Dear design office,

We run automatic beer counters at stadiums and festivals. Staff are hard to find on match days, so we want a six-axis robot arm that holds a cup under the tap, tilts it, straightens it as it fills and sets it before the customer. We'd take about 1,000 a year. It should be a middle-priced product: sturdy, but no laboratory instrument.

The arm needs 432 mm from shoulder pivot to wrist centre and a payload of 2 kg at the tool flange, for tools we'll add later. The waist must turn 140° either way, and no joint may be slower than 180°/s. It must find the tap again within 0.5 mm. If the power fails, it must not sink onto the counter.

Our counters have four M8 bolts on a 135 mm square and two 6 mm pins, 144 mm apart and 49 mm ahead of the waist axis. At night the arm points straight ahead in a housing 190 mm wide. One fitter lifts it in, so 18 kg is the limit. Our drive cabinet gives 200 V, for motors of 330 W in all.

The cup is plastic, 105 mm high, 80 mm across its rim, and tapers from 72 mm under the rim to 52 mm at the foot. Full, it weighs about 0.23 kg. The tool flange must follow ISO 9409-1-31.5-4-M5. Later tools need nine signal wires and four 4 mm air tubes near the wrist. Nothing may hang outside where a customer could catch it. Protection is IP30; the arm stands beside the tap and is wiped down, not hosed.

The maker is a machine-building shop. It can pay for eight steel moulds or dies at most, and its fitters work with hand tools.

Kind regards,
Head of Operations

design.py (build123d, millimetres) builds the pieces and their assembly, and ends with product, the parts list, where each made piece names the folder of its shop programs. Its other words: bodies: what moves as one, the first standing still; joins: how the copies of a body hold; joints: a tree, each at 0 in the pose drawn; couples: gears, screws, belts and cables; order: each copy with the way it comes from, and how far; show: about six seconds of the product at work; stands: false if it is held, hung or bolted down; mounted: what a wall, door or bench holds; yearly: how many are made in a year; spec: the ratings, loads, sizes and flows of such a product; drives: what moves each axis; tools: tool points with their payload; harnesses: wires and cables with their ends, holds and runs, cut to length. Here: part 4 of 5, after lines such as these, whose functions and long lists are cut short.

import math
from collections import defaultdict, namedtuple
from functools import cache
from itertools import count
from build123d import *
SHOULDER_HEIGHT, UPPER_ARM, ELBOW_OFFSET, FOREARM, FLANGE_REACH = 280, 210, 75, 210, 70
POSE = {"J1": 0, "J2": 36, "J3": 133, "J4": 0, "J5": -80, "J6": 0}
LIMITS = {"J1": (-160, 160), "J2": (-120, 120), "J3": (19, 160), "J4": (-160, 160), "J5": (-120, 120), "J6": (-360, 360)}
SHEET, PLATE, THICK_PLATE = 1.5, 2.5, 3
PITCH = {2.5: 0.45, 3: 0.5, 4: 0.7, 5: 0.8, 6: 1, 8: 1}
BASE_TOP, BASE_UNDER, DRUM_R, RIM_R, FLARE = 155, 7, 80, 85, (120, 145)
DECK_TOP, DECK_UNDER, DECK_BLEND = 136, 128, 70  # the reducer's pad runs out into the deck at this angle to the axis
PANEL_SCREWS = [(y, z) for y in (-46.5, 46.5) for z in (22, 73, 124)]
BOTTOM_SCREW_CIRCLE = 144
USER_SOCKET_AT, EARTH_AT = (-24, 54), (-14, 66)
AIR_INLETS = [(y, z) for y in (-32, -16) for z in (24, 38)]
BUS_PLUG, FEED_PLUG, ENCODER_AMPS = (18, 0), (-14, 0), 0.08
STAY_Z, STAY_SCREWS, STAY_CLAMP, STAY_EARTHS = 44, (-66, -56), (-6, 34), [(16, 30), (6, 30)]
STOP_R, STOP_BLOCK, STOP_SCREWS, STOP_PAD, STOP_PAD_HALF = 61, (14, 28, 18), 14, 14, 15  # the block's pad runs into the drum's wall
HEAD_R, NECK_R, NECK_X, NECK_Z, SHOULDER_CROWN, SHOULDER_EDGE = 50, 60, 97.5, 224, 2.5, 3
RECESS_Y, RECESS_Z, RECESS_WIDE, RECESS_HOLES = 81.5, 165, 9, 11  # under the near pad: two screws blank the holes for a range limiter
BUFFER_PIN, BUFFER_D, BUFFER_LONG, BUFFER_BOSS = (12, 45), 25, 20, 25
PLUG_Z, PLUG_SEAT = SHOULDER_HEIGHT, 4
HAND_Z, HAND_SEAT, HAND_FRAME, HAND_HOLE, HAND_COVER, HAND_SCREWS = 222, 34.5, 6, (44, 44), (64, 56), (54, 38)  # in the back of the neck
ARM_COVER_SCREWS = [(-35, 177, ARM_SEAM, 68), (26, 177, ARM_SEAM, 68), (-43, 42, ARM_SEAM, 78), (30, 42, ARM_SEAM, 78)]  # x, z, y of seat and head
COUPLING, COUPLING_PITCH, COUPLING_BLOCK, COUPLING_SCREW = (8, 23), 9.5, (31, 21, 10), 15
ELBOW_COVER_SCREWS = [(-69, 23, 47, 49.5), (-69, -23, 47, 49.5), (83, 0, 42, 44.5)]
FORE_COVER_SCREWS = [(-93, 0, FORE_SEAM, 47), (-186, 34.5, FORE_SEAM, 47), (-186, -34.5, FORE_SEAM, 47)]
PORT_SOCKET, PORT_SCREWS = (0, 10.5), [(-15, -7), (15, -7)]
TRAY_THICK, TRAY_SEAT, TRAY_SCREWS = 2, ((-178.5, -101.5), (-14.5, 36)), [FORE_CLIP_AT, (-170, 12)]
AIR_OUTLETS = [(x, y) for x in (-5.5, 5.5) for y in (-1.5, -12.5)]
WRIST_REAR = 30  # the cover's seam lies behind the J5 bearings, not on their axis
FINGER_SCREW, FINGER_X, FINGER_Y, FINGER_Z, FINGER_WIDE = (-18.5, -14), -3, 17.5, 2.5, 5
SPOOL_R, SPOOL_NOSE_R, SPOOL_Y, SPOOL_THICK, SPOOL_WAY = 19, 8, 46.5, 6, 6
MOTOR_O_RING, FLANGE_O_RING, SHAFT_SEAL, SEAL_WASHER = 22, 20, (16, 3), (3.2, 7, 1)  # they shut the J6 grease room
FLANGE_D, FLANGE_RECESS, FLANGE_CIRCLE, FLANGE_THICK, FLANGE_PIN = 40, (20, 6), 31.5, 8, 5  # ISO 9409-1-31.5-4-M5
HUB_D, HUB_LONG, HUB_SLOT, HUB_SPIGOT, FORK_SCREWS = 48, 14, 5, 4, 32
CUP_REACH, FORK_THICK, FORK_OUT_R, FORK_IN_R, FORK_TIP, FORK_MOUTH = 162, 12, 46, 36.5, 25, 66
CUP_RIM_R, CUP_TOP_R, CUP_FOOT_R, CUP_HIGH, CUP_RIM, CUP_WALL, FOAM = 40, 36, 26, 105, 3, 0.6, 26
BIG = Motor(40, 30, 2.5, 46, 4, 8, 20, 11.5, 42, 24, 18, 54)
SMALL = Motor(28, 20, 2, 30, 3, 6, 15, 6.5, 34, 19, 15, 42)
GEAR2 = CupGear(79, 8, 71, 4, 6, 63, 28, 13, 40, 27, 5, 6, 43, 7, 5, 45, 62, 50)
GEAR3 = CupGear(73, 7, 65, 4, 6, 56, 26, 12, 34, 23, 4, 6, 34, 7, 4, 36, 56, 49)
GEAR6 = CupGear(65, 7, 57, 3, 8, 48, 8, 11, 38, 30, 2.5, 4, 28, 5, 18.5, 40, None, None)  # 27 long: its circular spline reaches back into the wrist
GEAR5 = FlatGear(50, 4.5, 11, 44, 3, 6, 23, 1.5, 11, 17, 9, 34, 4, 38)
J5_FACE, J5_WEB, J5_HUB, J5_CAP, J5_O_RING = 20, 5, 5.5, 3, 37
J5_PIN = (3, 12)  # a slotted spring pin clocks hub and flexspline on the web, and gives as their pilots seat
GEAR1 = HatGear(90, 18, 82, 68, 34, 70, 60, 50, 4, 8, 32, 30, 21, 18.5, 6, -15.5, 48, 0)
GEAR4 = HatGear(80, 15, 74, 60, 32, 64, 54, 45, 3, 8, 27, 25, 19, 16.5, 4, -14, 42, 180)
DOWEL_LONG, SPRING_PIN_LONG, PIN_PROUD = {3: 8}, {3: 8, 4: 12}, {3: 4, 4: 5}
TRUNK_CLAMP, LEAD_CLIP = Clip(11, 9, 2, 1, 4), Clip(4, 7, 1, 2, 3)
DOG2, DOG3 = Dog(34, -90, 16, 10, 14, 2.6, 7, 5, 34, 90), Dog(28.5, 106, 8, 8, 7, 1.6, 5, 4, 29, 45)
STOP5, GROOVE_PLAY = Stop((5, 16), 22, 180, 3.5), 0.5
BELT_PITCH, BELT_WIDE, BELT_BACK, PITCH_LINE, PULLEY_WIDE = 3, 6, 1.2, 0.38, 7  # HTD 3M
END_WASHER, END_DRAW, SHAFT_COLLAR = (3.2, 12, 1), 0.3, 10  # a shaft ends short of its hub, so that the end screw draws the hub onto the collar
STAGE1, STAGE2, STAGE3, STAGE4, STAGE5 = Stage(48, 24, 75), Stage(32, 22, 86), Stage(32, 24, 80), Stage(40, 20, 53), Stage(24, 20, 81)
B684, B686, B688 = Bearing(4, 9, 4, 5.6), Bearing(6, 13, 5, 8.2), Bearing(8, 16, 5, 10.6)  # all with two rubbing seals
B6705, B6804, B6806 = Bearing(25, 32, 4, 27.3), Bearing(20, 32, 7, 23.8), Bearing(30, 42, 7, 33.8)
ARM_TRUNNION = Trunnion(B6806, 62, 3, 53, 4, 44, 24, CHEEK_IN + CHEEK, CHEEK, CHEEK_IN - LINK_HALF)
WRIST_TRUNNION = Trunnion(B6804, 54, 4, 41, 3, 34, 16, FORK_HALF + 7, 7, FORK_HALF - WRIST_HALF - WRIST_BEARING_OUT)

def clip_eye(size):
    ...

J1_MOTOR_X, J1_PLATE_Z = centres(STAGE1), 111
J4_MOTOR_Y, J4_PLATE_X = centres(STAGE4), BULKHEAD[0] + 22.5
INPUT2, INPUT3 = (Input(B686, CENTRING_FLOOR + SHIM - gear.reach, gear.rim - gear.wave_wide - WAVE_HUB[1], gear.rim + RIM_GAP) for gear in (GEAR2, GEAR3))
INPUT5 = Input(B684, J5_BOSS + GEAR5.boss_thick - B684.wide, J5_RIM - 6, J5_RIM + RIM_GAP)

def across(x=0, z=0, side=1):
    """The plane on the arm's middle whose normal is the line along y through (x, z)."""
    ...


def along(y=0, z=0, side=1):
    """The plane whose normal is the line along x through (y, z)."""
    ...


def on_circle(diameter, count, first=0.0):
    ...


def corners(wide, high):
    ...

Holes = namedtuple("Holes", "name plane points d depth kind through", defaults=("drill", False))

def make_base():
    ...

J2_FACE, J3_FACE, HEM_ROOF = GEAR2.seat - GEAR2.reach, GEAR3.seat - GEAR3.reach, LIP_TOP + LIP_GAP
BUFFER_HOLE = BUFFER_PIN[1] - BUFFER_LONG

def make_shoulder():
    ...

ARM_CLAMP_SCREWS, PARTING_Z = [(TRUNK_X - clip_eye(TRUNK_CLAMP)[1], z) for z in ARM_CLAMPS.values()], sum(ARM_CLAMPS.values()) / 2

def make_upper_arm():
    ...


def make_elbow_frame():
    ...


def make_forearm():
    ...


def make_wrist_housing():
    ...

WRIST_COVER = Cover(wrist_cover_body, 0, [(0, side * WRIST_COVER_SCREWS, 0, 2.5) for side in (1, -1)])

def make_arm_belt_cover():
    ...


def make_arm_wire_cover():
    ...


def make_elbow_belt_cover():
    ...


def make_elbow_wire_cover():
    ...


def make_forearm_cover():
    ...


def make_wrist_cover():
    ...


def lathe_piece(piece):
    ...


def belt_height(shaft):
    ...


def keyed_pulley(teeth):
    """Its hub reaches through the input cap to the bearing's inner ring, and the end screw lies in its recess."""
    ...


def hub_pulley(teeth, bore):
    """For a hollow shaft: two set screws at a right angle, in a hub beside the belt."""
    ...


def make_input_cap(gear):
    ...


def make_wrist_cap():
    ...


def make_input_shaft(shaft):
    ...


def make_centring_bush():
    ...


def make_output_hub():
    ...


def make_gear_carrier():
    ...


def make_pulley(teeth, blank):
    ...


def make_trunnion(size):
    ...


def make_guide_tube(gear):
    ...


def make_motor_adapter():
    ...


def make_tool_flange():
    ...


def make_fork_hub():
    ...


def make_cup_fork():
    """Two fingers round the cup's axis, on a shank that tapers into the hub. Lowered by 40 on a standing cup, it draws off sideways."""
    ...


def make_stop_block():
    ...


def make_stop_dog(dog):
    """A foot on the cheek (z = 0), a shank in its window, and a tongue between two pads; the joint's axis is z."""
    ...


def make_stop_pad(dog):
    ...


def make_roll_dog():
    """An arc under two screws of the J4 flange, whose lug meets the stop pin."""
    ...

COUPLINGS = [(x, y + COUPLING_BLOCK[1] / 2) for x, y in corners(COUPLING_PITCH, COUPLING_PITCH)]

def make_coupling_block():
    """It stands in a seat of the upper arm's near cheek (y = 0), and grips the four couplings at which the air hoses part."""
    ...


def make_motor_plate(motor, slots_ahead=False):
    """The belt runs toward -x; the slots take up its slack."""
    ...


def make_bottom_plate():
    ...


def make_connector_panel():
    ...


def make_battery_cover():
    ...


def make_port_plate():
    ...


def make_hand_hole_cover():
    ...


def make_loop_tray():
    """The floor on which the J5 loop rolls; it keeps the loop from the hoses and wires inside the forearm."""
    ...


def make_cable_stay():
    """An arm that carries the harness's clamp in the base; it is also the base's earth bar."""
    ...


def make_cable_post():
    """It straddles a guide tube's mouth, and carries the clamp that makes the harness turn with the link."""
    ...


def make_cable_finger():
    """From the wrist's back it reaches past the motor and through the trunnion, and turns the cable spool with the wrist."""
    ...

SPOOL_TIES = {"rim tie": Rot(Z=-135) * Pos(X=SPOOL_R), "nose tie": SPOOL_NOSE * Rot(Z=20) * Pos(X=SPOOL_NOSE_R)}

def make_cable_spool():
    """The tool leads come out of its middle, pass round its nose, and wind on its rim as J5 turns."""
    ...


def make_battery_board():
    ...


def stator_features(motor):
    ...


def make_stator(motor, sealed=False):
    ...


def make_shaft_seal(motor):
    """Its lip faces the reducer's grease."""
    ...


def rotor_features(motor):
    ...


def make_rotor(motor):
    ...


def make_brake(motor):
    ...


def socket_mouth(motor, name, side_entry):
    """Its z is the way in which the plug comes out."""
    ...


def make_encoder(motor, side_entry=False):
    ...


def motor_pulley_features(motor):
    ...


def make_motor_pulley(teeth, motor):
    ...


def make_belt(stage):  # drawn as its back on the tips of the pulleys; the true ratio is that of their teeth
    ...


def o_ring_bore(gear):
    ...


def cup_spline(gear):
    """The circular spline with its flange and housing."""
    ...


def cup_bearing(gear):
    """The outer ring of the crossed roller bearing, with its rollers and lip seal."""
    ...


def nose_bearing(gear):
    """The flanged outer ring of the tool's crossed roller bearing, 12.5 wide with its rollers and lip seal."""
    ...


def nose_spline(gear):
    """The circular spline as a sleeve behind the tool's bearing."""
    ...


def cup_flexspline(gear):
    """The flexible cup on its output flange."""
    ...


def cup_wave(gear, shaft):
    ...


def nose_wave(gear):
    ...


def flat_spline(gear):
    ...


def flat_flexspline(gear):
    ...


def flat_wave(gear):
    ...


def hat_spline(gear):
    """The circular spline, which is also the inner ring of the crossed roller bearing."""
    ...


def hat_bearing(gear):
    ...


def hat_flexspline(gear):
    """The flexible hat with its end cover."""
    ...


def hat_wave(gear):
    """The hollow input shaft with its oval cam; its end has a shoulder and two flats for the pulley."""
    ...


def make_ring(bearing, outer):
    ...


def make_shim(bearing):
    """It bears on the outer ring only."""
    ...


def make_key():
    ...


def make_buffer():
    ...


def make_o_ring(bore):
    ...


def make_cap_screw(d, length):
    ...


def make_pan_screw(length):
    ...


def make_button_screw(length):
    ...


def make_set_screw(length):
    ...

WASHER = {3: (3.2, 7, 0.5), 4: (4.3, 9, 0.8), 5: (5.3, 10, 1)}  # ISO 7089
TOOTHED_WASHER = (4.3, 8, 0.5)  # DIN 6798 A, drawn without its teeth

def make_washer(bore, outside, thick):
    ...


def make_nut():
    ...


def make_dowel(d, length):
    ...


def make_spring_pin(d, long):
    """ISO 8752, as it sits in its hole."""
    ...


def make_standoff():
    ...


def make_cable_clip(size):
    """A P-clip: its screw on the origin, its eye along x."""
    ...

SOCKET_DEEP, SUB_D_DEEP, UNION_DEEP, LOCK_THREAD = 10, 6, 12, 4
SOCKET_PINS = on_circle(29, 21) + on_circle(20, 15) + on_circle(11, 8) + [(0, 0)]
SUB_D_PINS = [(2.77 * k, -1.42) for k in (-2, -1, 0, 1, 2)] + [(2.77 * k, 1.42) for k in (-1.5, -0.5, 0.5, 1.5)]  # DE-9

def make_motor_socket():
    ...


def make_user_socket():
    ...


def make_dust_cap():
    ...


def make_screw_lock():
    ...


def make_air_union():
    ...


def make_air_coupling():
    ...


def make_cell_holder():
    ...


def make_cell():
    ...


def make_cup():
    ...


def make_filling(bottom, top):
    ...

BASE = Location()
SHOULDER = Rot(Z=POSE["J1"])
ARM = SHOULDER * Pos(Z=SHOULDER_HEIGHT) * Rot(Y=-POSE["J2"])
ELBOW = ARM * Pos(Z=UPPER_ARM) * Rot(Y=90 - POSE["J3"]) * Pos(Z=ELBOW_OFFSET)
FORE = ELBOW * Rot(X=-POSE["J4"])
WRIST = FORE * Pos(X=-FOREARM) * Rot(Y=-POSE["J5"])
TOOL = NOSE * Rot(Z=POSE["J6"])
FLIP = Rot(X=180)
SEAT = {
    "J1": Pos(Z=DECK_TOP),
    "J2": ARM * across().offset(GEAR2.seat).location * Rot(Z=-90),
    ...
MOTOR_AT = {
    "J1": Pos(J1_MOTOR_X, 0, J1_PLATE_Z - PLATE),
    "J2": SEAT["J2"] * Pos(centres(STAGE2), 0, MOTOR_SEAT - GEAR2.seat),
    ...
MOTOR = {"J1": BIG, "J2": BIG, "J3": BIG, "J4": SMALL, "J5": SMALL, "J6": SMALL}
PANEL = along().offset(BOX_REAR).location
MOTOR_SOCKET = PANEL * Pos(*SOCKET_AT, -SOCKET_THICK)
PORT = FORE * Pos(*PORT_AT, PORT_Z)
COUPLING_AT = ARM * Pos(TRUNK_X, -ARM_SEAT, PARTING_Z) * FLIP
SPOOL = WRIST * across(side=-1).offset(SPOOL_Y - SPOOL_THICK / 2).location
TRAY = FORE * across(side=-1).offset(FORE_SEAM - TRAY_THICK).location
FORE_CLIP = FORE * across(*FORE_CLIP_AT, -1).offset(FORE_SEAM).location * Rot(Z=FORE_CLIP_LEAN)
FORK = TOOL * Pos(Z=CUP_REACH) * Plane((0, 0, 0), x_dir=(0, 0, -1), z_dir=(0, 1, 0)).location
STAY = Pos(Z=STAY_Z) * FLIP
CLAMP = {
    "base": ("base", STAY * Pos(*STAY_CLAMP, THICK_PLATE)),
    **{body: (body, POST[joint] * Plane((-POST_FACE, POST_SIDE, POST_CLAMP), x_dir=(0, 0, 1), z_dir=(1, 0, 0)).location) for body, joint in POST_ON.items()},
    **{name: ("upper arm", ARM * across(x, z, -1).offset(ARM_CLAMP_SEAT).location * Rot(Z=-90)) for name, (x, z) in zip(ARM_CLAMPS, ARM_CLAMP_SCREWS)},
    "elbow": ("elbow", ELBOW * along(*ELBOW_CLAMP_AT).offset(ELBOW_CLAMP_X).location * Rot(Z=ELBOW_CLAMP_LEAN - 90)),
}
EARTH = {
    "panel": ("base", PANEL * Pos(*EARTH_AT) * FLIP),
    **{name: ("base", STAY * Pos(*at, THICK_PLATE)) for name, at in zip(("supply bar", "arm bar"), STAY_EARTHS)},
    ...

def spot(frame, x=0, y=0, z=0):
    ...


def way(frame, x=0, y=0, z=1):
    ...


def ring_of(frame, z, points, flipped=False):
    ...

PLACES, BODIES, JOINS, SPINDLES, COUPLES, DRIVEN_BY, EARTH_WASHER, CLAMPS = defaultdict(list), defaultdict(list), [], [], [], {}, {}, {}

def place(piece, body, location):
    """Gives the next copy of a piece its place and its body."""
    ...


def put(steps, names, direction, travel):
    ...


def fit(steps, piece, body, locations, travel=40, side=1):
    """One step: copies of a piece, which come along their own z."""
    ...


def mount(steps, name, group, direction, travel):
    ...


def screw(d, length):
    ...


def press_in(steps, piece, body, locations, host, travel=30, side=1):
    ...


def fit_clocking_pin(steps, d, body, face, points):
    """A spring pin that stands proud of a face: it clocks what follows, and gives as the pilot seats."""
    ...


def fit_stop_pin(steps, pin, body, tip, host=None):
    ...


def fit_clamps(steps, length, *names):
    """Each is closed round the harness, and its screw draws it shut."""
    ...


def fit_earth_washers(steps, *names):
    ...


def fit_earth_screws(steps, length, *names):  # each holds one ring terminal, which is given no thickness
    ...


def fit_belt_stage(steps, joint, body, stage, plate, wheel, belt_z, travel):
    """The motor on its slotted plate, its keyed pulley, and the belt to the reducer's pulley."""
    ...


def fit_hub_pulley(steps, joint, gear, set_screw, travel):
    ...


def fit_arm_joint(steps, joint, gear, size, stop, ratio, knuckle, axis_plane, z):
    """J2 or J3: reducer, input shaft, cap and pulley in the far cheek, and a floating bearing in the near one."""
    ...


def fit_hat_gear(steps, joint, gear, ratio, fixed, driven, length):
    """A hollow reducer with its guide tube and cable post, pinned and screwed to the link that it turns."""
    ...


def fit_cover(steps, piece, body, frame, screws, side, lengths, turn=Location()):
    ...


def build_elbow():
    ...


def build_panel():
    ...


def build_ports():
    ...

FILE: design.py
def build_robot():
    steps, shoulder, stop = [], [], Pos(0, STOP_R, DECK_TOP)
    fit(steps, "Base", "base", BASE)
    fit(steps, "Stop block", "base", stop)
    fit(steps, screw(6, 25), "base", ring_of(stop, STOP_BLOCK[2] - 6, on_circle(STOP_SCREWS, 2, 90)), 50)
    fit_clocking_pin(steps, GEAR1.screw, "base", SEAT["J1"], on_circle(GEAR1.circle, 1))
    fit(shoulder, "Shoulder", "shoulder", SHOULDER)
    boss = SHOULDER * Pos(0, -STOP_R, HEM_ROOF) * FLIP
    pin = fit_stop_pin(shoulder, BUFFER_PIN, "shoulder", boss * Pos(Z=-BUFFER_HOLE))
    press_in(shoulder, "Stop buffer", "shoulder", boss, pin[0])
    fit(shoulder, "Inspection plug", "shoulder", SHOULDER * along(0, PLUG_Z, -1).offset(HEAD_R - PLUG_SEAT).location)
    fit(shoulder, screw(3, 8), "shoulder", ring_of(SHOULDER * across(0, RECESS_Z, -1).location, RECESS_Y, on_circle(RECESS_HOLES, 2)))
    fit_hat_gear(shoulder, "J1", GEAR1, -50, "base", "shoulder", 25)
    mount(steps, "shoulder unit", shoulder, [0, 0, 1], 70)
    fit(steps, screw(GEAR1.screw, 14), "base", ring_of(BASE, DECK_UNDER, on_circle(GEAR1.circle, GEAR1.count, 22.5), True), 160)
    wheel = fit_hub_pulley(steps, "J1", GEAR1, 6, 150)
    fit_belt_stage(steps, "J1", "base", STAGE1, "Arm motor plate", wheel, GEAR1.belt, 130)
    fit(steps, "Cable stay", "base", STAY, 80)
    fit(steps, "Pan screw M3x8", "base", ring_of(STAY, THICK_PLATE, [(x, 0) for x in STAY_SCREWS]), 80)

    put(steps, [place("Upper arm", "upper arm", ARM)], way(ARM), 130)
    wheel = fit_arm_joint(steps, "J2", GEAR2, INPUT2, DOG2, -120, "shoulder", SHOULDER * across(0, SHOULDER_HEIGHT).location, 0)
    fit_belt_stage(steps, "J2", "upper arm", STAGE2, "Arm motor plate", wheel, belt_height(INPUT2), 120)
    mount(steps, "elbow unit", build_elbow(), way(ARM), 130)
    wheel = fit_arm_joint(steps, "J3", GEAR3, INPUT3, DOG3, 100, "elbow", ELBOW * across(0, -ELBOW_OFFSET).location, UPPER_ARM)
    fit_belt_stage(steps, "J3", "upper arm", STAGE3, "Arm motor plate", wheel, belt_height(INPUT3), 120)
    holder = []
    grip = fit(holder, "Coupling block", "upper arm", COUPLING_AT)
    press_in(holder, "Air coupling", "upper arm", ring_of(COUPLING_AT, -COUPLING[1] / 2, COUPLINGS), grip[0])
    mount(steps, "coupling unit", holder, way(COUPLING_AT, 0, 1, 0), 40)
    fit(steps, "Pan screw M3x20", "upper arm", COUPLING_AT * across(-COUPLING_SCREW).offset(COUPLING_BLOCK[1] - 4).location)
    fit_earth_washers(steps, "supply bar", "arm bar", "shoulder", "upper arm", "elbow", "forearm", "wrist")

    # The lower and upper harnesses are drawn in here with their plugs on, and the tool leads once their tray is in.
    fit_clamps(steps, 6, "base", "shoulder", "upper", "forearm")
    fit_clamps(steps, 8, "lower", "elbow")
    fit_earth_screws(steps, 6, "arm bar", "shoulder")
    fit_earth_screws(steps, 8, "upper arm", "elbow", "forearm")
    mount(steps, "panel unit", build_panel(), [1, 0, 0], 60)
    fit(steps, "Pan screw M3x8", "base", ring_of(PANEL, THICK_PLATE, PANEL_SCREWS))
    fit_earth_screws(steps, 6, "supply bar")
    mount(steps, "port unit", build_ports(), way(PORT), 40)
    fit(steps, "Pan screw M3x8", "forearm", ring_of(PORT, THICK_PLATE, PORT_SCREWS))
    fit(steps, "Loop tray", "forearm", TRAY)
    fit(steps, "Pan screw M3x8", "forearm", ring_of(TRAY, TRAY_THICK, TRAY_SCREWS[1:]))
    fit(steps, "Cable spool", "wrist", SPOOL)
    fit(steps, "Set screw M3x6", "wrist", SPOOL * across(FINGER_X, SPOOL_THICK / 2, -1).offset(FINGER_Z + SHEET + 6).location, 20)
    fit(steps, "Forearm cable clip", "forearm", FORE_CLIP, 60)
    fit(steps, "Pan screw M3x8", "forearm", FORE_CLIP * Pos(Z=LEAD_CLIP.tab), 60)
    fit_earth_screws(steps, 8, "wrist")
    hand_hole = SHOULDER * along(0, HAND_Z).offset(HAND_SEAT).location
    fit(steps, "Hand hole cover", "shoulder", hand_hole)
    fit(steps, "Pan screw M3x6", "shoulder", ring_of(hand_hole, SHEET, corners(*HAND_SCREWS)))

    bottom = Pos(Z=BASE_UNDER) * FLIP
    fit(steps, "Bottom plate", "base", bottom)
    fit(steps, "Pan screw M3x8", "base", ring_of(bottom, SHEET, on_circle(BOTTOM_SCREW_CIRCLE, 4, 45)))
    fit_cover(steps, "Wrist cover", "wrist", WRIST * Pos(X=WRIST_REAR) * Rot(Z=-90), WRIST_COVER.screws, 1, (8, 8))
    for side, kind in ((1, "belt"), (-1, "wire")):
        fit_cover(steps, "Forearm cover", "forearm", FORE, FORE_COVER_SCREWS, side, (8, 8, 8), Rot(X=90 - 90 * side))
        fit_cover(steps, f"Elbow {kind} cover", "elbow", ELBOW, ELBOW_COVER_SCREWS, side, (8, 8, 8))
        fit_cover(steps, f"Arm {kind} cover", "upper arm", ARM, ARM_COVER_SCREWS, side, (20, 20, 30, 30))

    hand, face = [], TOOL * Pos(Z=FLANGE_REACH)
    hub = fit(hand, "Fork hub", "tool", face)
    JOINS.append(fit(hand, "Dowel", "tool", face * Pos(0, FLANGE_CIRCLE / 2, -5), 20, -1) + hub + ["press"])
    fork = put(hand, [place("Cup fork", "tool", FORK)], way(TOOL), 30)
    fit(hand, screw(4, 16), "tool", ring_of(face, 4.5, on_circle(FORK_SCREWS, 2), True))
    mount(steps, "hand", hand, way(TOOL), 30)
    fit(steps, screw(5, 16), "tool", ring_of(face, HUB_LONG - HUB_SLOT, on_circle(FLANGE_CIRCLE, 4, 45)), 140)
    load = [fit(steps, piece, "tool", FORK * Pos(Z=FORK_THICK / 2), 120)[0] for piece in ("Cup", "Beer", "Beer head")]
    JOINS.extend([upper, lower, "rests"] for upper, lower in zip(load, fork + load))
    return steps


ORDER = build_robot()


# ---------------------------------------------------------------- wiring
# The controller stands in its own cabinet and reaches the arm through the 45 contacts of the motor socket.
#   200 V three-phase, from six servo amplifiers, contacts 1-18: J1-J3 0.9 A (2.7 A peak), J4-J6 0.4 A (1.2 A peak), on AWG26.
#   Earth, contacts 19-21, which make first: to the panel, the J1 motor and the earth bar. From the bar an AWG18 trunk goes to the
#     forearm; welded splices, in the still stretches, tap it for each casting's own screw and for the motors.
#   24 V, from six brake outputs, contacts 22-33: J1-J3 0.25 A, J4-J6 0.15 A, on AWG28. Springs close the brakes.
#   5 V 0.5 A (fused 0.75 A), RS-485 and screen, contacts 37-41: over the battery board, then from encoder to encoder, the data in a
#     thin screened twisted pair. Each encoder has its own bus address, and the last one ends the line.
#   3.6 V 0.2 mA (fused 20 mA) from the three cells, beside the 5 V: it keeps the count of turns while the controller is off.
#   Nine user wires (24 V, 0.5 A) and four air hoses (0.49 MPa) run from the panel to the forearm's ports.
# Every wire is fine-stranded and insulated for 600 V, whatever it carries.
# Each joint has its own free length, clamped on both sides. There wires and hoses lie loose in PTFE grease, so that each twists by itself.
# The three harnesses are finished and tested on the bench, and plug together in the upper arm and in the forearm.
# The stop button and the guard input are the controller's: they cut the amplifiers' supply and the brake outputs.
MOTOR_LEADS = {"U": "red", "V": "white", "W": "black"}
BUS_CORES = {"+5V": "red", "GND": "black", "SD+": "blue", "SD-": "violet", "VBAT": "brown", "VBAT-": "grey", "SCREEN": "white"}
DATA_PAIR, AIR_LINES = ("SD+", "SD-", "SCREEN"), range(1, len(AIR_INLETS) + 1)
PANEL_PAIR, PORT_PAIR = along(-28, 52).offset(108).location, FORE * along(20, 24, -1).offset(116).location
PHASE_PAIR, BRAKE_PAIR = (along(34, z).offset(78).location * Rot(Z=90) for z in (36, 62))
ARM_PAIRS = {name: (plug, ARM * Pos(x, y, PARTING_Z))
             for name, plug, x, y in (("arm phases", "Micro-Fit 2x5", 5, -70), ("arm brakes", "Micro-Fit 2x4", 21, -69), ("arm user", "PicoBlade 9", 16, -61))}
PAIR_TAILS, COUPLING_TAIL = (45, 60, 55), 30
TOOL_PAIR = FORE * along(-44, -28, -1).offset(162).location * Rot(Z=90)


def end_on(copy, by, frame, at, out=(0, 0, -1), **more):
    return {"on": copy, "by": by, "at": spot(frame, *at), "out": way(frame, *out), "row": way(frame, 1, 0, 0), **more}


def solder_cups(copy, frame, depth, pins):
    return end_on(copy, "solder", frame, (0, 0, -depth), pins={str(k): spot(frame, u, v, -depth) for k, (u, v) in enumerate(pins, 1)})


def inline(plug, pair, side, body, mate, **more):
    """One half of a plug pair that hangs in the wires."""
    return {"by": plug, "at": spot(pair), "out": way(pair, z=side), "row": way(pair, 1, 0, 0), "body": body, "mates": mate, **more}


def motor_plug(k, socket, **more):
    joint, plug = f"J{k}", "Micro-Fit 2x3" if socket == "motor" else "JST GH 7"
    return end_on(DRIVEN_BY[joint][3], plug, MOTOR_AT[joint] * socket_mouth(MOTOR[joint], socket, k == 6), (0, 0, 0), (0, 0, 1), keyed="numbered sleeve", **more)


def motor_plugs(*names):
    return {name: motor_plug(int(name[-1]), name[:-2]) for name in names}


def earth_ring(name, out, **more):
    seat = EARTH[name][1]
    return end_on(EARTH_WASHER[name], "ring M4", seat, (0, 0, TOOTHED_WASHER[2]), (*out, 0), row=way(seat), **more)


def splice(body, frame, at, direction):
    return hold(frame, at, direction, by="splice", body=body)


def hold(frame, at, direction, **by):
    return {**by, "at": spot(frame, *at), "along": way(frame, *direction)}


def clamps(*names):
    return {f"{name} clamp": hold(CLAMP[name][1], clip_eye(TRUNK_CLAMP), (1, 0, 0), by=CLAMPS[name], after=CLAMPS[name]) for name in names}


def led(frame, *points):
    return [spot(frame, *point) for point in points]


def wire(net, start, end, gauge, colour, *amps):
    return [net, start, end, f"AWG{gauge} {colour} PTFE flex 600 V", *amps]


def earth_wire(start, end, gauge=18):
    return wire("PE", start, end, gauge, "green-yellow")


def contacts(end, first=1):
    return (f"{end}.{pin}" for pin in count(first))


def motor_wires(k, phases, brakes, phase_ends=None, brake_ends=None):
    """Three phases and two brake wires, between the next free contacts. A motor's own plug has phases on 1-3, earth on 4 and brake on 5-6."""
    amps, brake = (0.9, 0.25) if MOTOR[f"J{k}"] is BIG else (0.4, 0.15)
    phase_ends, brake_ends = phase_ends or contacts(f"motor {k}"), brake_ends or contacts(f"motor {k}", 5)
    return [*(wire(f"{phase}{k}", next(phases), next(phase_ends), 26, colour, amps) for phase, colour in MOTOR_LEADS.items()),
            *(wire(f"BRAKE{k}{line}", next(brakes), next(brake_ends), 28, "yellow", brake) for line in "AB")]


def user_wires(start, end):
    return [wire(f"USER{pin}", f"{start}.{pin}", f"{end}.{pin}", 28, "grey", 0.5) for pin in range(1, 10)]


def bus_supply(k, start, end):
    """The 5 V and backup wires of the kth link of the encoder bus."""
    return [wire(net.replace("VBAT-", "GND"), f"{start}.{pin}", f"{end}.{pin}", 26 if pin < 3 else 28, colour, round((7 - k) * ENCODER_AMPS, 2) if pin < 3 else 0.01)
            for pin, (net, colour) in enumerate(BUS_CORES.items(), 1) if net not in DATA_PAIR]


def bus_pair(start, end):
    cores = [[net, str(pin), str(pin), colour, 0.01] for pin, (net, colour) in enumerate(BUS_CORES.items(), 1) if net in DATA_PAIR]
    return {"kind": "1x2x0.05 screened robot cable 600 V", "d": 1.6, "from": start, "to": end, "cores": cores}


def union_ends(name, frame, points, first, **more):
    return {f"{name} {k}": end_on(f"Air union-{first + k - 1}", "fitting", frame, (*point, THICK_PLATE - UNION_DEEP), **more) for k, point in enumerate(points, 1)}


def hoses(start, end):
    return [{"kind": "PU hose", "d": 4, "from": f"{start} {k}", "to": f"{end} {k}"} for k in AIR_LINES]


def arm_parting(side, other):
    """The plugs and hose ends at which the lower and upper harnesses meet."""
    return {**{name: inline(plug, pair, side, "upper arm", f"{other}.{name}") for name, (plug, pair) in ARM_PAIRS.items()},
            **{f"coupling {k}": end_on(f"Air coupling-{k}", "fitting", COUPLING_AT, (*point, -side * COUPLING[1] / 2), (0, 0, -side)) for k, point in enumerate(COUPLINGS, 1)}}


def lower_harness():
    """From the base over J1 and J2 to the upper arm. A hand in the shoulder's hand hole leads it from the guide tube into the trunnion."""
    later = {"after": "@panel unit"}
    ends = {
        "phases": inline("Micro-Fit 2x8", PHASE_PAIR, -1, "base", "Socket lead.phases", **later),
        "brakes": inline("Micro-Fit 2x5", BRAKE_PAIR, -1, "base", "Socket lead.brakes", **later),
        "user in": inline("PicoBlade 9", PANEL_PAIR, -1, "base", "Panel lead.plug", **later),
        "bar": earth_ring("arm bar", (0, -1)),
        "shoulder earth": earth_ring("shoulder", (-1, 0)),
        "upper arm earth": earth_ring("upper arm", (-0.3, -1)),
        "base splice": splice("base", BASE, (24, -14, 30), (1, -1, 0)),
        "upper arm splice": splice("upper arm", ARM, (18, -62, 84), (-0.5, -0.4, -1)),
        **union_ends("air in", PANEL, AIR_INLETS, 1, **later), **motor_plugs("bus out 1", "motor 2", "motor 3", "bus in 3"), **arm_parting(-1, "Upper"),
    }
    holds = {"power": hold(BASE, (36, 30, 26), (1, 1, 0.5)), "service": hold(BASE, (80, -33, 36), (1, 0, 0)), **clamps("base", "shoulder", "lower")}
    runs = [
        ["phases", 39, "power"],
        ["brakes", 55, "power"],
        ["power", 110, [30, 0, 16], [28, -30, 22], "base clamp"],
        ["bar", 26, "base splice", 65, [24, -38, 32], "base clamp"],
        ["bus out 1", 115, [50, -20, 10], [34, -42, 20], "base clamp"],
        ["user in", 33, "service"],
        *[[f"air in {k}", length, "service"] for k, length in enumerate((56, 54, 59, 58), 1)],
        ["service", 90, "base clamp"],
        # in a wide turn round J1 and up along it; then in a bow through the shoulder's head and along J2
        ["base clamp", 385, [-40, -34, 26], [-54, 0, 20], [-42, 36, 18], [-14, 48, 20], [0, 26, 30], [-1, 4, 60], [0, 0, 110], "shoulder clamp"],
        ["shoulder clamp", 242, *led(SHOULDER, (7, 8, 240), (15, 5, 270)), *led(ARM, (0, -38, 0), (0, -70, 20), (-8, -66, 50)), "lower clamp"],
        ["shoulder clamp", 55, *led(SHOULDER, (-4, -2, 232), (-8, -14, 228)), "shoulder earth"],
        *[["lower clamp", COUPLING_TAIL, f"coupling {k}"] for k in AIR_LINES],
        *[["lower clamp", length, name] for name, length in zip(ARM_PAIRS, PAIR_TAILS)],
        ["lower clamp", 45, *led(ARM, (-6, -60, 86)), "motor 2"],
        ["lower clamp", 75, *led(ARM, (-2, -54, 98), (-1, -53, 122)), "motor 3"],
        ["lower clamp", 75, *led(ARM, (2, -56, 102)), "bus in 3"],
        ["lower clamp", 80, *led(ARM, (-8, -68, 84), (4, -72, 66)), "upper arm splice", 20, "upper arm earth"],
    ]
    phases, brakes, onward = contacts("phases"), contacts("brakes"), (contacts("arm phases"), contacts("arm brakes"))
    wires = [earth_wire("base splice.1", f"{end}.1") for end in ("bar", "shoulder earth", "upper arm splice")]
    wires += [earth_wire("upper arm splice.1", end) for end in ("upper arm earth.1", "arm phases.10")]
    for k in (2, 3):
        wires += [*motor_wires(k, phases, brakes), earth_wire("upper arm splice.1", f"motor {k}.4", 22)]
    for k in (4, 5, 6):
        wires += motor_wires(k, phases, brakes, *onward)
    return {"name": "Lower", "after": EARTH_WASHER["wrist"], "ends": ends, "holds": holds, "runs": runs,
            "wires": wires + bus_supply(2, "bus out 1", "bus in 3") + user_wires("user in", "arm user"), "cables": [bus_pair("bus out 1", "bus in 3"), *hoses("air in", "coupling")]}


def upper_harness():
    """From the upper arm over J3 and J4 to the forearm; it is fed both ways from the open elbow."""
    later = {"after": "@port unit"}
    ends = {
        "user out": inline("PicoBlade 9", PORT_PAIR, 1, "forearm", "Port lead.plug", **later),
        "tool": inline("Micro-Fit 2x4", TOOL_PAIR, -1, "forearm", "Tool leads.plug"),
        "elbow earth": earth_ring("elbow", (-1, -0.4)),
        "forearm earth": earth_ring("forearm", (1, 0)),
        "elbow splice": splice("elbow", ELBOW, (30, 11, -15), (1, 0, -0.2)),
        "forearm splice": splice("forearm", FORE, (-134, -8, 22), (0, 0, 1)),
        **union_ends("air out", PORT, AIR_OUTLETS, 5, **later), **motor_plugs("bus out 2", "motor 4", "bus in 4", "bus out 4", "motor 5", "bus in 5"), **arm_parting(1, "Lower"),
    }
    holds = {**clamps("upper", "elbow", "forearm"), "motor tie": hold(ELBOW, (24, J4_MOTOR_Y, SMALL.face / 2 + 3), (1, 0, 0), tie=DRIVEN_BY["J4"][2])}
    runs = [
        *[[f"coupling {k}", COUPLING_TAIL, "upper clamp"] for k in AIR_LINES],
        *[[name, length, "upper clamp"] for name, length in zip(ARM_PAIRS, PAIR_TAILS)],
        ["bus out 2", 95, *led(ARM, (-2, -56, 92), (2, -60, 122)), "upper clamp"],
        # along J3; then round the elbow's tail and along J4
        ["upper clamp", 160, *led(ARM, (-11, -62, 182), (-2, -58, 202), (0, -36, UPPER_ARM)), *led(ELBOW, (-2, -8, -66), (-8, -6, -44)), "elbow clamp"],
        ["elbow clamp", 330, *led(ELBOW, (-4, -38, 12), (24, -43, 18), (56, -39, 10), (70, -20, 4), (54, 0, 0), (-10, 0, 0), (-80, 0, 0)), "forearm clamp"],
        ["elbow clamp", 120, *led(ELBOW, (-12, -26, 14), (-10, 0, 28), (0, 28, 22)), "motor tie"],
        *[["motor tie", length, *led(ELBOW, (54, J4_MOTOR_Y, 20), (66, J4_MOTOR_Y - 8, 16)), plug] for plug, length in (("motor 4", 70), ("bus in 4", 75), ("bus out 4", 80))],
        ["elbow clamp", 80, *led(ELBOW, (-2, -26, -2), (6, -14, -18)), "elbow splice", 26, "elbow earth"],
        *[["forearm clamp", length, *led(FORE, (-137, -12, 0), (-126, -28, 2)), f"air out {k}"] for k, length in enumerate((108, 95, 100, 100), 1)],
        ["forearm clamp", 60, *led(FORE, (-136, 8, 6)), "user out"],
        ["forearm clamp", 100, *led(FORE, (-140, -14, -4), (-146, -30, -18), (-136, -45, -26)), "motor 5"],
        ["forearm clamp", 110, *led(FORE, (-134, -10, 2), (-120, -24, 0), (-101, -32, -12), (-108, -46, -15)), "bus in 5"],
        ["forearm clamp", 85, *led(FORE, (-140, -14, -4), (-146, -30, -20)), "tool"],
        ["forearm clamp", 35, "forearm splice", 26, "forearm earth"],
    ]
    phases, brakes = contacts("arm phases"), contacts("arm brakes")
    wires = [earth_wire("elbow splice.1", end) for end in ("arm phases.10", "elbow earth.1", "forearm splice.1")] + [earth_wire("elbow splice.1", "motor 4.4", 22)]
    wires += [earth_wire("forearm splice.1", end, gauge) for end, gauge in (("forearm earth.1", 18), ("motor 5.4", 22), ("tool.4", 22), ("tool.7", 20))]
    wires += motor_wires(4, phases, brakes) + motor_wires(5, phases, brakes) + motor_wires(6, phases, brakes, contacts("tool"), contacts("tool", 5))
    wires += bus_supply(4, "bus out 2", "bus in 4") + bus_supply(5, "bus out 4", "bus in 5") + user_wires("arm user", "user out")
    return {"name": "Upper", "after": EARTH_WASHER["wrist"], "ends": ends, "holds": holds, "runs": runs, "wires": wires,
            "cables": [bus_pair("bus out 2", "bus in 4"), bus_pair("bus out 4", "bus in 5"), *hoses("coupling", "air out")]}


def tool_leads():
    """A link over J5, plugged at both ends, that also earths the wrist."""
    ends = {"plug": inline("Micro-Fit 2x4", TOOL_PAIR, 1, "forearm", "Upper.tool"), "wrist earth": earth_ring("wrist", (-0.5, -1)), **motor_plugs("bus out 5", "motor 6", "bus in 6")}
    holds = {"clip": hold(FORE_CLIP, clip_eye(LEAD_CLIP), (1, 0, 0), by="Forearm cable clip-1", after="Forearm cable clip-1"),
             **{name: hold(SPOOL * tie, (LEAD_CLIP.bundle / 2 + 0.3, 0, SPOOL_THICK / 2), (0, 1, 0), tie="Cable spool-1", after="Cable spool-1") for name, tie in SPOOL_TIES.items()},
             "tails": hold(WRIST, (20, -FINGER_Y, 0), (1, 0, 0), by="tape", on="Cable finger-1")}
    runs = [
        ["plug", 44, *led(FORE, (-182, -46, -15)), "clip"],
        ["bus out 5", 85, *led(FORE, (-142, -46, -18), (-170, -46, -20), (-180, -46, -11)), "clip"],
        # a flat loop between tray and cover, which rolls forward as the spool winds it on
        ["clip", 187, *led(FORE, *((x, -SPOOL_Y, z) for x, z in ((-132, -9), (-114, 9), (-132, 25), (-180, 22), (-208, 23)))), "rim tie"],
        ["rim tie", 38, "nose tie", 55, *led(WRIST, (0, -31, 3), (6, -20, 2)), "tails"],
        *[["tails", length, *led(WRIST, (38, -18, 0)), plug] for plug, length in (("motor 6", 31), ("bus in 6", 35))],
        ["tails", 18, "wrist earth"],
    ]
    wires = [*motor_wires(6, contacts("plug"), contacts("plug", 5)), earth_wire("plug.4", "motor 6.4", 22), earth_wire("plug.7", "wrist earth.1", 20), *bus_supply(6, "bus out 5", "bus in 6")]
    return {"name": "Tool leads", "after": "Loop tray-1", "ends": ends, "holds": holds, "runs": runs, "wires": wires, "cables": [bus_pair("bus out 5", "bus in 6")]}


def socket_lead():
    """Soldered to the motor socket and tested on the bench; the lower harness plugs into it."""
    phases, brakes, onward, later = contacts("socket"), contacts("socket", 22), (contacts("phases"), contacts("brakes")), {"after": "@panel unit"}
    ends = {"socket": solder_cups("Motor socket-1", MOTOR_SOCKET, SOCKET_DEEP, SOCKET_PINS), "feed": {"board": "Battery board-1", "ref": "J1"},
            "phases": inline("Micro-Fit 2x8", PHASE_PAIR, 1, "base", "Lower.phases", **later), "brakes": inline("Micro-Fit 2x5", BRAKE_PAIR, 1, "base", "Lower.brakes", **later),
            "motor 1": motor_plug(1, "motor", **later), "panel": earth_ring("panel", (-1, 0)), "bar": earth_ring("supply bar", (1, 0), **later)}
    holds = {"tape": hold(BASE, (J1_MOTOR_X, -BIG.face / 2 - 1, 50), (1, 0, 0), by="tape", on=DRIVEN_BY["J1"][2], **later)}
    runs = [["socket", 50, "phases"], ["socket", 55, "brakes"], ["socket", 105, [100, 8, 70], "feed"], ["socket", 90, [112, 0, 58], [124, -30, 66], "panel"],
            ["socket", 85, [96, 10, 24], [70, 6, 12], "motor 1"], ["socket", 95, "tape", 36, "bar"]]
    wires = [earth_wire(f"socket.{pin}", end, 20) for pin, end in enumerate(("panel.1", "motor 1.4", "bar.1"), 19)] + motor_wires(1, phases, brakes)
    for k in range(2, 7):
        wires += motor_wires(k, phases, brakes, *onward)
    cores = [[net.replace("+5V", "FEED"), str(36 + pin), str(pin), BUS_CORES[net], 6 * ENCODER_AMPS if pin < 3 else 0.01] for pin, net in enumerate(("+5V", "GND", *DATA_PAIR), 1)]
    return {"name": "Socket lead", "after": "Battery cover-1", "ends": ends, "holds": holds, "runs": runs, "wires": wires,
            "cables": [{"kind": "2x2x0.14 screened cable 600 V", "d": 4, "from": "socket", "to": "feed", "cores": cores}]}


def bus_link(name, after, k, ends, *way_between):
    start, end = ends
    return {"name": name, "after": after, "ends": ends, "runs": [[start, *way_between, end]], "wires": bus_supply(k, start, end), "cables": [bus_pair(start, end)]}


def user_lead(name, unit, socket, face, plug, length):
    """The short lead that is soldered to a user socket on the bench."""
    return {"name": name, "after": unit, "ends": {"cups": solder_cups(socket, face, SUB_D_DEEP, SUB_D_PINS), "plug": plug},
            "runs": [["cups", length, "plug"]], "wires": user_wires("cups", "plug")}


HARNESSES = [
    lower_harness(),
    upper_harness(),
    tool_leads(),
    socket_lead(),
    bus_link("Bus to J1", "Battery cover-1", 1, {"board": {"board": "Battery board-1", "ref": "J2"}, "bus in 1": motor_plug(1, "bus in", after="@panel unit")}, 149, [100, 4, 88], [82, -22, 52], [68, -28, 22], [64, -17, 10]),
    # The bus reaches the J3 encoder before that of J2, which gives its cables the wider bends.
    bus_link("Bus to J2", EARTH_WASHER["wrist"], 3, motor_plugs("bus out 3", "bus in 2"), 70, *led(ARM, (4, -56, 116))),
    user_lead("Panel lead", "@panel unit", "User socket-1", PANEL * Pos(*USER_SOCKET_AT, THICK_PLATE), inline("PicoBlade 9", PANEL_PAIR, 1, "base", "Lower.user in"), 35),
    user_lead("Port lead", "Dust cap-1", "User socket-2", PORT * Pos(*PORT_SOCKET, THICK_PLATE), inline("PicoBlade 9", PORT_PAIR, -1, "forearm", "Upper.user out", after="@port unit"), 39),
]


def placed(name, piece):
    return [location * piece for location in PLACES[name]]


if __name__ == "__main__":
    assembly = Compound(children=[
        *placed("Base", make_base()),  # Base
        *placed("Shoulder", make_shoulder()),  # Shoulder
        *placed("Upper arm", make_upper_arm()),  # Upper arm
        *placed("Elbow frame", make_elbow_frame()),  # Elbow frame
        *placed("Forearm", make_forearm()),  # Forearm
        *placed("Wrist housing", make_wrist_housing()),  # Wrist housing
        *placed("Arm belt cover", make_arm_belt_cover()),  # Arm belt cover
        *placed("Arm wire cover", make_arm_wire_cover()),  # Arm wire cover
        *placed("Elbow belt cover", make_elbow_belt_cover()),  # Elbow belt cover
        *placed("Elbow wire cover", make_elbow_wire_cover()),  # Elbow wire cover
        *placed("Forearm cover", make_forearm_cover()),  # Forearm cover
        *placed("Wrist cover", make_wrist_cover()),  # Wrist cover
        *placed("Tool flange", make_tool_flange()),  # Tool flange
        *placed("Fork hub", make_fork_hub()),  # Fork hub
        *placed("Cup fork", make_cup_fork()),  # Cup fork
        *placed("Stop block", make_stop_block()),  # Stop block
        *placed("J2 stop dog", make_stop_dog(DOG2)),  # J2 stop dog
        *placed("J3 stop dog", make_stop_dog(DOG3)),  # J3 stop dog
        *placed("J4 stop dog", make_roll_dog()),  # J4 stop dog
        *placed("Coupling block", make_coupling_block()),  # Coupling block
        *placed("Hand hole cover", make_hand_hole_cover()),  # Hand hole cover
        *placed("Cable post", make_cable_post()),  # Cable post
        *placed("Cable finger", make_cable_finger()),  # Cable finger
        *placed("Cable spool", make_cable_spool()),  # Cable spool
        *placed("Loop tray", make_loop_tray()),  # Loop tray
        *placed("Bottom plate", make_bottom_plate()),  # Bottom plate
        *placed("Connector panel", make_connector_panel()),  # Connector panel
        *placed("Battery cover", make_battery_cover()),  # Battery cover
        *placed("Port plate", make_port_plate()),  # Port plate
        *placed("Cable stay", make_cable_stay()),  # Cable stay
        *placed("Battery board", make_battery_board()),  # Battery board
        *placed("J2 input cap", make_input_cap(GEAR2)),  # J2 input cap
        *placed("J2 input shaft", make_input_shaft(INPUT2)),  # J2 input shaft
        *placed("J3 input cap", make_input_cap(GEAR3)),  # J3 input cap
        *placed("J3 input shaft", make_input_shaft(INPUT3)),  # J3 input shaft
        *placed("Centring bush", make_centring_bush()),  # Centring bush
        *placed("J5 input cap", make_wrist_cap()),  # J5 input cap

        *placed("J5 input shaft", make_input_shaft(INPUT5)),  # J5 input shaft
        *placed("J5 output hub", make_output_hub()),  # J5 output hub
        *placed("J5 gear carrier", make_gear_carrier()),  # J5 gear carrier
        *placed("J1 pulley", make_pulley(STAGE1.wheel, hub_pulley(STAGE1.wheel, GEAR1.end))),  # J1 pulley
        *placed("Arm pulley", make_pulley(STAGE2.wheel, keyed_pulley(STAGE2.wheel))),  # Arm pulley
        *placed("J4 pulley", make_pulley(STAGE4.wheel, hub_pulley(STAGE4.wheel, GEAR4.end))),  # J4 pulley
        *placed("Wrist pulley", make_pulley(STAGE5.wheel, keyed_pulley(STAGE5.wheel))),  # Wrist pulley
        *placed("Arm trunnion", make_trunnion(ARM_TRUNNION)),  # Arm trunnion
        *placed("Wrist trunnion", make_trunnion(WRIST_TRUNNION)),  # Wrist trunnion
        *placed("J1 guide tube", make_guide_tube(GEAR1)),  # J1 guide tube
        *placed("J4 guide tube", make_guide_tube(GEAR4)),  # J4 guide tube
        *placed("J6 motor adapter", make_motor_adapter()),  # J6 motor adapter
        *placed("Arm motor plate", make_motor_plate(BIG)),  # Arm motor plate
        *placed("J4 motor plate", make_motor_plate(SMALL)),  # J4 motor plate
        *placed("J5 motor plate", make_motor_plate(SMALL, slots_ahead=True)),  # J5 motor plate
        *placed("Arm motor stator", make_stator(BIG)),  # Arm motor stator
        *placed("Arm motor rotor", make_rotor(BIG)),  # Arm motor rotor
        *placed("Arm motor brake", make_brake(BIG)),  # Arm motor brake
        *placed("Arm motor encoder", make_encoder(BIG)),  # Arm motor encoder
        *placed("Wrist motor stator", make_stator(SMALL)),  # Wrist motor stator
        *placed("Wrist motor rotor", make_rotor(SMALL)),  # Wrist motor rotor
        *placed("Wrist motor brake", make_brake(SMALL)),  # Wrist motor brake
        *placed("Wrist motor encoder", make_encoder(SMALL)),  # Wrist motor encoder
        *placed("Tool motor stator", make_stator(SMALL, sealed=True)),  # Tool motor stator
        *placed("Tool motor rotor", make_rotor(SMALL)),  # Tool motor rotor
        *placed("Tool motor brake", make_brake(SMALL)),  # Tool motor brake
        *placed("Tool motor encoder", make_encoder(SMALL, side_entry=True)),  # Tool motor encoder
        *placed("Tool motor seal", make_shaft_seal(SMALL)),  # Tool motor seal
        *placed("J1 circular spline", lathe_piece(hat_spline(GEAR1))),  # J1 circular spline
        *placed("J1 output bearing", lathe_piece(hat_bearing(GEAR1))),  # J1 output bearing
        *placed("J1 flexspline", lathe_piece(hat_flexspline(GEAR1))),  # J1 flexspline
        *placed("J1 wave generator", lathe_piece(hat_wave(GEAR1))),  # J1 wave generator
        *placed("J2 circular spline", lathe_piece(cup_spline(GEAR2))),  # J2 circular spline
        *placed("J2 output bearing", lathe_piece(cup_bearing(GEAR2))),  # J2 output bearing
        *placed("J2 flexspline", lathe_piece(cup_flexspline(GEAR2))),  # J2 flexspline
        *placed("J2 wave generator", lathe_piece(cup_wave(GEAR2, INPUT2))),  # J2 wave generator
        *placed("J3 circular spline", lathe_piece(cup_spline(GEAR3))),  # J3 circular spline
        *placed("J3 output bearing", lathe_piece(cup_bearing(GEAR3))),  # J3 output bearing
        *placed("J3 flexspline", lathe_piece(cup_flexspline(GEAR3))),  # J3 flexspline
        *placed("J3 wave generator", lathe_piece(cup_wave(GEAR3, INPUT3))),  # J3 wave generator
        *placed("J4 circular spline", lathe_piece(hat_spline(GEAR4))),  # J4 circular spline
        *placed("J4 output bearing", lathe_piece(hat_bearing(GEAR4))),  # J4 output bearing
        *placed("J4 flexspline", lathe_piece(hat_flexspline(GEAR4))),  # J4 flexspline
        *placed("J4 wave generator", lathe_piece(hat_wave(GEAR4))),  # J4 wave generator
        *placed("J5 circular spline", lathe_piece(flat_spline(GEAR5))),  # J5 circular spline
        *placed("J5 flexspline", lathe_piece(flat_flexspline(GEAR5))),  # J5 flexspline
        *placed("J5 wave generator", lathe_piece(flat_wave(GEAR5))),  # J5 wave generator
        *placed("J6 circular spline", lathe_piece(nose_spline(GEAR6))),  # J6 circular spline
        *placed("J6 output bearing", lathe_piece(nose_bearing(GEAR6))),  # J6 output bearing
        *placed("J6 flexspline", lathe_piece(cup_flexspline(GEAR6))),  # J6 flexspline
        *placed("J6 wave generator", lathe_piece(nose_wave(GEAR6))),  # J6 wave generator
        *placed("Motor pulley 24T", make_motor_pulley(STAGE1.pinion, BIG)),  # Motor pulley 24T
        *placed("Motor pulley 22T", make_motor_pulley(STAGE2.pinion, BIG)),  # Motor pulley 22T
        *placed("Motor pulley 20T", make_motor_pulley(STAGE4.pinion, SMALL)),  # Motor pulley 20T
        *placed("J1 belt", make_belt(STAGE1)),  # J1 belt
        *placed("J2 belt", make_belt(STAGE2)),  # J2 belt
        *placed("J3 belt", make_belt(STAGE3)),  # J3 belt
        *placed("J4 belt", make_belt(STAGE4)),  # J4 belt
        *placed("J5 belt", make_belt(STAGE5)),  # J5 belt
        *placed("Bearing 686 inner ring", make_ring(B686, outer=False)),  # Bearing 686 inner ring
        *placed("Bearing 686 outer ring", make_ring(B686, outer=True)),  # Bearing 686 outer ring
        *placed("Bearing 684 inner ring", make_ring(B684, outer=False)),  # Bearing 684 inner ring
        *placed("Bearing 684 outer ring", make_ring(B684, outer=True)),  # Bearing 684 outer ring
        *placed("Bearing 688 inner ring", make_ring(B688, outer=False)),  # Bearing 688 inner ring
        *placed("Bearing 688 outer ring", make_ring(B688, outer=True)),  # Bearing 688 outer ring
        *placed("Bearing 6705 inner ring", make_ring(B6705, outer=False)),  # Bearing 6705 inner ring
        *placed("Bearing 6705 outer ring", make_ring(B6705, outer=True)),  # Bearing 6705 outer ring
        *placed("Bearing 6804 inner ring", make_ring(B6804, outer=False)),  # Bearing 6804 inner ring
        *placed("Bearing 6804 outer ring", make_ring(B6804, outer=True)),  # Bearing 6804 outer ring
        *placed("Bearing 6806 inner ring", make_ring(B6806, outer=False)),  # Bearing 6806 inner ring
        *placed("Bearing 6806 outer ring", make_ring(B6806, outer=True)),  # Bearing 6806 outer ring
        *placed("O-ring 48", make_o_ring(o_ring_bore(GEAR2))),  # O-ring 48
        *placed("O-ring 39", make_o_ring(o_ring_bore(GEAR3))),  # O-ring 39
        *placed("O-ring 37", make_o_ring(J5_O_RING)),  # O-ring 37
        *placed("O-ring 43", make_o_ring(o_ring_bore(GEAR6))),  # O-ring 43
        *placed("O-ring 22", make_o_ring(MOTOR_O_RING)),  # O-ring 22
        *placed("O-ring 20", make_o_ring(FLANGE_O_RING)),  # O-ring 20
        *placed("Sealing washer", make_washer(*SEAL_WASHER)),  # Sealing washer
        *placed("Air coupling", make_air_coupling()),  # Air coupling
        *placed("Motor socket", make_motor_socket()),  # Motor socket
        *placed("User socket", make_user_socket()),  # User socket
        *placed("Dust cap", make_dust_cap()),  # Dust cap
        *placed("Screw lock", make_screw_lock()),  # Screw lock
        *placed("Air union", make_air_union()),  # Air union
        *placed("Cell holder", make_cell_holder()),  # Cell holder
        *placed("Standoff", make_standoff()),  # Standoff
        *placed("Dowel", make_dowel(FLANGE_PIN, 12)),  # Dowel
        *placed("Dowel 3x8", make_dowel(3, 8)),  # Dowel 3x8
        *placed("Cup", make_cup()),  # Cup
        *placed("Backup cell", make_cell()),  # Backup cell
        *placed("Beer", make_filling(CUP_RIM - CUP_HIGH + 1, -FOAM)),  # Beer
        *placed("Beer head", make_filling(-FOAM, 1)),  # Beer head
        *placed("Earth nut", make_nut()),  # Earth nut
        *placed("Earth screw", make_cap_screw(4, 12)),  # Earth screw
        *placed("Stop pin 12x45", make_dowel(*BUFFER_PIN)),  # Stop pin 12x45
        *placed("J2 stop pad", make_stop_pad(DOG2)),  # J2 stop pad
        *placed("J3 stop pad", make_stop_pad(DOG3)),  # J3 stop pad
        *placed("Stop pin 5x16", make_dowel(*STOP5.pin)),  # Stop pin 5x16
        *placed("Spring pin 3x8", make_spring_pin(3, SPRING_PIN_LONG[3])),  # Spring pin 3x8
        *placed("Spring pin 3x12", make_spring_pin(*J5_PIN)),  # Spring pin 3x12
        *placed("Spring pin 4x12", make_spring_pin(4, SPRING_PIN_LONG[4])),  # Spring pin 4x12
        *placed("Stop buffer", make_buffer()),  # Stop buffer
        *placed("Washer M3", make_washer(*WASHER[3])),  # Washer M3
        *placed("Washer M4", make_washer(*WASHER[4])),  # Washer M4
        *placed("Washer M5", make_washer(*WASHER[5])),  # Washer M5
        *placed("Toothed washer M4", make_washer(*TOOTHED_WASHER)),  # Toothed washer M4
        *placed("End washer", make_washer(*END_WASHER)),  # End washer
        *placed("Trunk clamp", make_cable_clip(TRUNK_CLAMP)),  # Trunk clamp
        *placed("Forearm cable clip", make_cable_clip(LEAD_CLIP)),  # Forearm cable clip
        *placed("Inspection plug", make_cap_screw(4, 8)),  # Inspection plug
        *placed("Shim 9", make_shim(B684)),  # Shim 9
        *placed("Shim 13", make_shim(B686)),  # Shim 13
        *placed("Shim 32", make_shim(B6804)),  # Shim 32
        *placed("Key", make_key()),  # Key
        *placed("Button screw M3x6", make_button_screw(6)),  # Button screw M3x6
        *placed("Button screw M3x8", make_button_screw(8)),  # Button screw M3x8
        *placed("Cap screw M2.5x10", make_cap_screw(2.5, 10)),  # Cap screw M2.5x10
        *placed("Cap screw M3x8", make_cap_screw(3, 8)),  # Cap screw M3x8
        *placed("Cap screw M3x10", make_cap_screw(3, 10)),  # Cap screw M3x10
        *placed("Cap screw M3x12", make_cap_screw(3, 12)),  # Cap screw M3x12
        *placed("Cap screw M3x14", make_cap_screw(3, 14)),  # Cap screw M3x14
        *placed("Cap screw M3x16", make_cap_screw(3, 16)),  # Cap screw M3x16
        *placed("Cap screw M3x20", make_cap_screw(3, 20)),  # Cap screw M3x20
        *placed("Cap screw M3x25", make_cap_screw(3, 25)),  # Cap screw M3x25
        *placed("Cap screw M4x6", make_cap_screw(4, 6)),  # Cap screw M4x6
        *placed("Cap screw M4x8", make_cap_screw(4, 8)),  # Cap screw M4x8
        *placed("Cap screw M4x10", make_cap_screw(4, 10)),  # Cap screw M4x10
        *placed("Cap screw M4x12", make_cap_screw(4, 12)),  # Cap screw M4x12
        *placed("Cap screw M4x14", make_cap_screw(4, 14)),  # Cap screw M4x14
        *placed("Cap screw M4x16", make_cap_screw(4, 16)),  # Cap screw M4x16
        *placed("Cap screw M4x25", make_cap_screw(4, 25)),  # Cap screw M4x25
        *placed("Cap screw M5x12", make_cap_screw(5, 12)),  # Cap screw M5x12
        *placed("Cap screw M5x16", make_cap_screw(5, 16)),  # Cap screw M5x16
        *placed("Cap screw M6x25", make_cap_screw(6, 25)),  # Cap screw M6x25
        *placed("Pan screw M3x5", make_pan_screw(5)),  # Pan screw M3x5
        *placed("Pan screw M3x6", make_pan_screw(6)),  # Pan screw M3x6
        *placed("Pan screw M3x8", make_pan_screw(8)),  # Pan screw M3x8
        *placed("Pan screw M3x20", make_pan_screw(20)),  # Pan screw M3x20
        *placed("Pan screw M3x30", make_pan_screw(30)),  # Pan screw M3x30
        *placed("Set screw M3x4", make_set_screw(4)),  # Set screw M3x4
        *placed("Set screw M3x6", make_set_screw(6)),  # Set screw M3x6
    ])


# ---------------------------------------------------------------- product
def made(material, finish, *names):
    return {name: {"folder": name.lower().replace(" ", "_"), "material": material, "finish": finish} for name in names}


def bought(name, material, finish, grams, features=(), **more):
    """A bought piece, with the tapped holes among its features."""
    threads = [{"male": False, "d": holes.d, "pitch": PITCH[holes.d], "from": spot(holes.plane.location, u, v), "to": spot(holes.plane.location, u, v, -holes.depth)}
               for holes in features if isinstance(holes, Holes) and holes.kind == "tap" for u, v in holes.points]
    return {"bought": name, "material": material, "finish": finish, "grams": grams, **({"threads": threads} if threads else {}), **more}


def male(d, length):
    return [{"male": True, "d": d, "pitch": PITCH[d], "from": [0, 0, 0], "to": [0, 0, -length]}]


def servo(size, motor, rating, grams):
    name = f"AC servo motor {rating}, with 24 V holding brake and absolute encoder"
    return {f"{size} motor stator": bought(name, "steel", "black paint", grams[0], stator_features(motor)),
            f"{size} motor rotor": bought(name, "steel", "steel", grams[1], rotor_features(motor)),
            f"{size} motor brake": bought(name, "steel", "aluminium", grams[2]),
            f"{size} motor encoder": bought(name, "PBT-GF30", "dark grey plastic", grams[3]),
            **{f"{size} motor seal": bought(name, "rubber NBR", "black rubber", mass) for mass in grams[4:]}}


def reducer(joint, kind, parts, grams, finish="steel"):
    """parts: the circular spline, flexspline, wave generator and, if it has one, output bearing."""
    names = ("circular spline", "flexspline", "wave generator", "output bearing")
    return {f"{joint} {name}": bought(f"strain wave reducer {kind}", "steel", finish, mass, part.features) for name, part, mass in zip(names, parts, grams)}


def hat_reducer(joint, gear, kind, grams):
    return reducer(joint, f"{kind}, with crossed roller bearing", [part(gear) for part in (hat_spline, hat_flexspline, hat_wave, hat_bearing)], grams)


def cup_reducer(joint, gear, shaft, kind, grams):
    return reducer(joint, f"{kind}, with crossed roller bearing and keyed Oldham hub", [cup_spline(gear), cup_flexspline(gear), cup_wave(gear, shaft), cup_bearing(gear)], grams)


def axis(name, on, moves, frame, side=1):
    return {"name": name, "type": "hinge", "on": on, "moves": moves, "at": spot(frame), "axis": way(frame, z=side), "range": [end - POSE[name] for end in LIMITS[name]]}


def pose(seconds, waist, lean, elbow, tilt=0, roll=0):
    return {"move": {"J1": waist, "J2": lean, "J3": elbow, "J4": roll, "J5": -lean - elbow, "J6": tilt}, "seconds": seconds}


STANDARDS = {"Cap screw": ("ISO4762", "blackened steel"), "Pan screw": ("ISO7045", "zinc steel"), "Set screw": ("ISO4026", "blackened steel"), "Washer": ("ISO7089", "zinc steel"),
             "Button screw": ("ISO7380", "blackened steel"), "Dowel ": ("ISO2338", "steel")}
# Motors give 0.255 / 0.76 N m (80 W) and 0.095 / 0.29 N m (30 W) at up to 6000 rpm. At the joint: the lesser of
# motor x overall ratio (100, 174.5, 133, 100, 96, 100) x 0.72 and the reducer's limit for average and for repeated peak torque.
RATINGS = {"J1": (18, 54, 270), "J2": (32, 70, 202), "J3": (14, 36, 270), "J4": (6.8, 20, 324), "J5": (6.5, 16, 324), "J6": (6.8, 11, 324)}

product = {
    "name": "Six-axis beer pouring robot arm",
    "yearly": 1000,
    "pieces": {
        # The foundry heat-treats the castings to T6 before they are milled; no step says so
        **made("aluminium A356", "#f0f0ec paint", "Base", "Shoulder", "Upper arm", "Elbow frame", "Forearm", "Wrist housing"),
        **made("ABS", "#f0f0ec plastic", "Arm belt cover", "Arm wire cover", "Elbow belt cover", "Elbow wire cover", "Forearm cover", "Wrist cover"),
        **made("aluminium 6061-T6", "aluminium", "J2 input cap", "J3 input cap", "J5 input cap"),
        **made("aluminium 6061-T6", "dark grey paint", "J1 guide tube", "J4 guide tube"),
        **made("aluminium 6061-T6", "anodised aluminium", "J1 pulley", "Arm pulley", "J4 pulley", "Wrist pulley"),
        **made("aluminium 6061-T6", "#1c2026 paint", "J6 motor adapter", "Fork hub"),
        **made("aluminium 7075-T6", "aluminium", "Wrist trunnion", "J5 gear carrier"),
        **made("aluminium 7075-T6", "dark grey paint", "Arm trunnion"),
        **made("steel C45", "steel", "J2 input shaft", "J3 input shaft", "J5 input shaft", "Centring bush", "J5 output hub"),
        **made("steel C45", "blackened steel", "Tool flange", "J2 stop dog", "J3 stop dog", "J4 stop dog"),
        **made("mild steel S235", "zinc steel", "Stop block"),
        **made("steel DC01", "zinc steel", "Arm motor plate", "J4 motor plate", "J5 motor plate", "Bottom plate", "Connector panel", "Battery cover", "Cable stay",
               "Cable post", "Cable finger"),
        **made("steel DC01", "#f0f0ec paint", "Hand hole cover"),
        **made("steel DC01", "blackened steel", "Port plate"),
        **made("acetal (POM)", "#1c2026 plastic", "Cup fork", "Coupling block", "Cable spool", "Loop tray"),
        **made("FR4", "green plastic", "Battery board"),
        **servo("Arm", BIG, "200 V 80 W 0.9 A, 40 mm face", (310, 70, 170, 50)),
        **servo("Wrist", SMALL, "200 V 30 W 0.4 A, 28 mm face", (130, 30, 70, 25)),
        **servo("Tool", SMALL, "200 V 30 W 0.4 A, 28 mm face, side-entry sockets, shaft oil seal", (130, 30, 70, 25, 1)),
        **hat_reducer("J1", GEAR1, f"size 20, 50:1, hollow shaft {GEAR1.bore}", (454, 286, 286, 246)),
        **cup_reducer("J2", GEAR2, INPUT2, "size 17, 120:1", (276, 111, 78, 154)),
        **cup_reducer("J3", GEAR3, INPUT3, "size 14, 100:1", (241, 70, 49, 117)),
        **hat_reducer("J4", GEAR4, f"size 17, 50:1, hollow shaft {GEAR4.bore}, light-alloy end covers", (350, 115, 185, 140)),
        **reducer("J5", "size 14, 80:1, flat cup component set, 50 x 11", [part(GEAR5) for part in (flat_spline, flat_flexspline, flat_wave)], (33, 8, 27)),
        **reducer("J6", "size 11, 100:1, 27 long, with crossed roller bearing and keyed Oldham hub",
                  [part(GEAR6) for part in (nose_spline, cup_flexspline, nose_wave, nose_bearing)], (45, 82, 27, 144), "blackened steel"),
        "Motor pulley 24T": bought("flanged timing pulley HTD 3M, 24 teeth, bore 8 with keyway", "aluminium", "aluminium", 9, motor_pulley_features(BIG)),
        "Motor pulley 22T": bought("flanged timing pulley HTD 3M, 22 teeth, bore 8 with keyway", "aluminium", "aluminium", 8, motor_pulley_features(BIG)),
        "Motor pulley 20T": bought("flanged timing pulley HTD 3M, 20 teeth, bore 6 with keyway", "aluminium", "aluminium", 7, motor_pulley_features(SMALL)),
        **{f"J{k} belt": bought(f"timing belt HTD {stage.belt * BELT_PITCH}-3M-{BELT_WIDE}", "rubber CR", "black rubber", round(stage.belt / 22))
           for k, stage in enumerate((STAGE1, STAGE2, STAGE3, STAGE4, STAGE5), 1)},
        **{f"Bearing {size} {ring} ring": {"bought": f"BEARING {size}"} for size in (684, 686, 688, 6804) for ring in ("inner", "outer")},
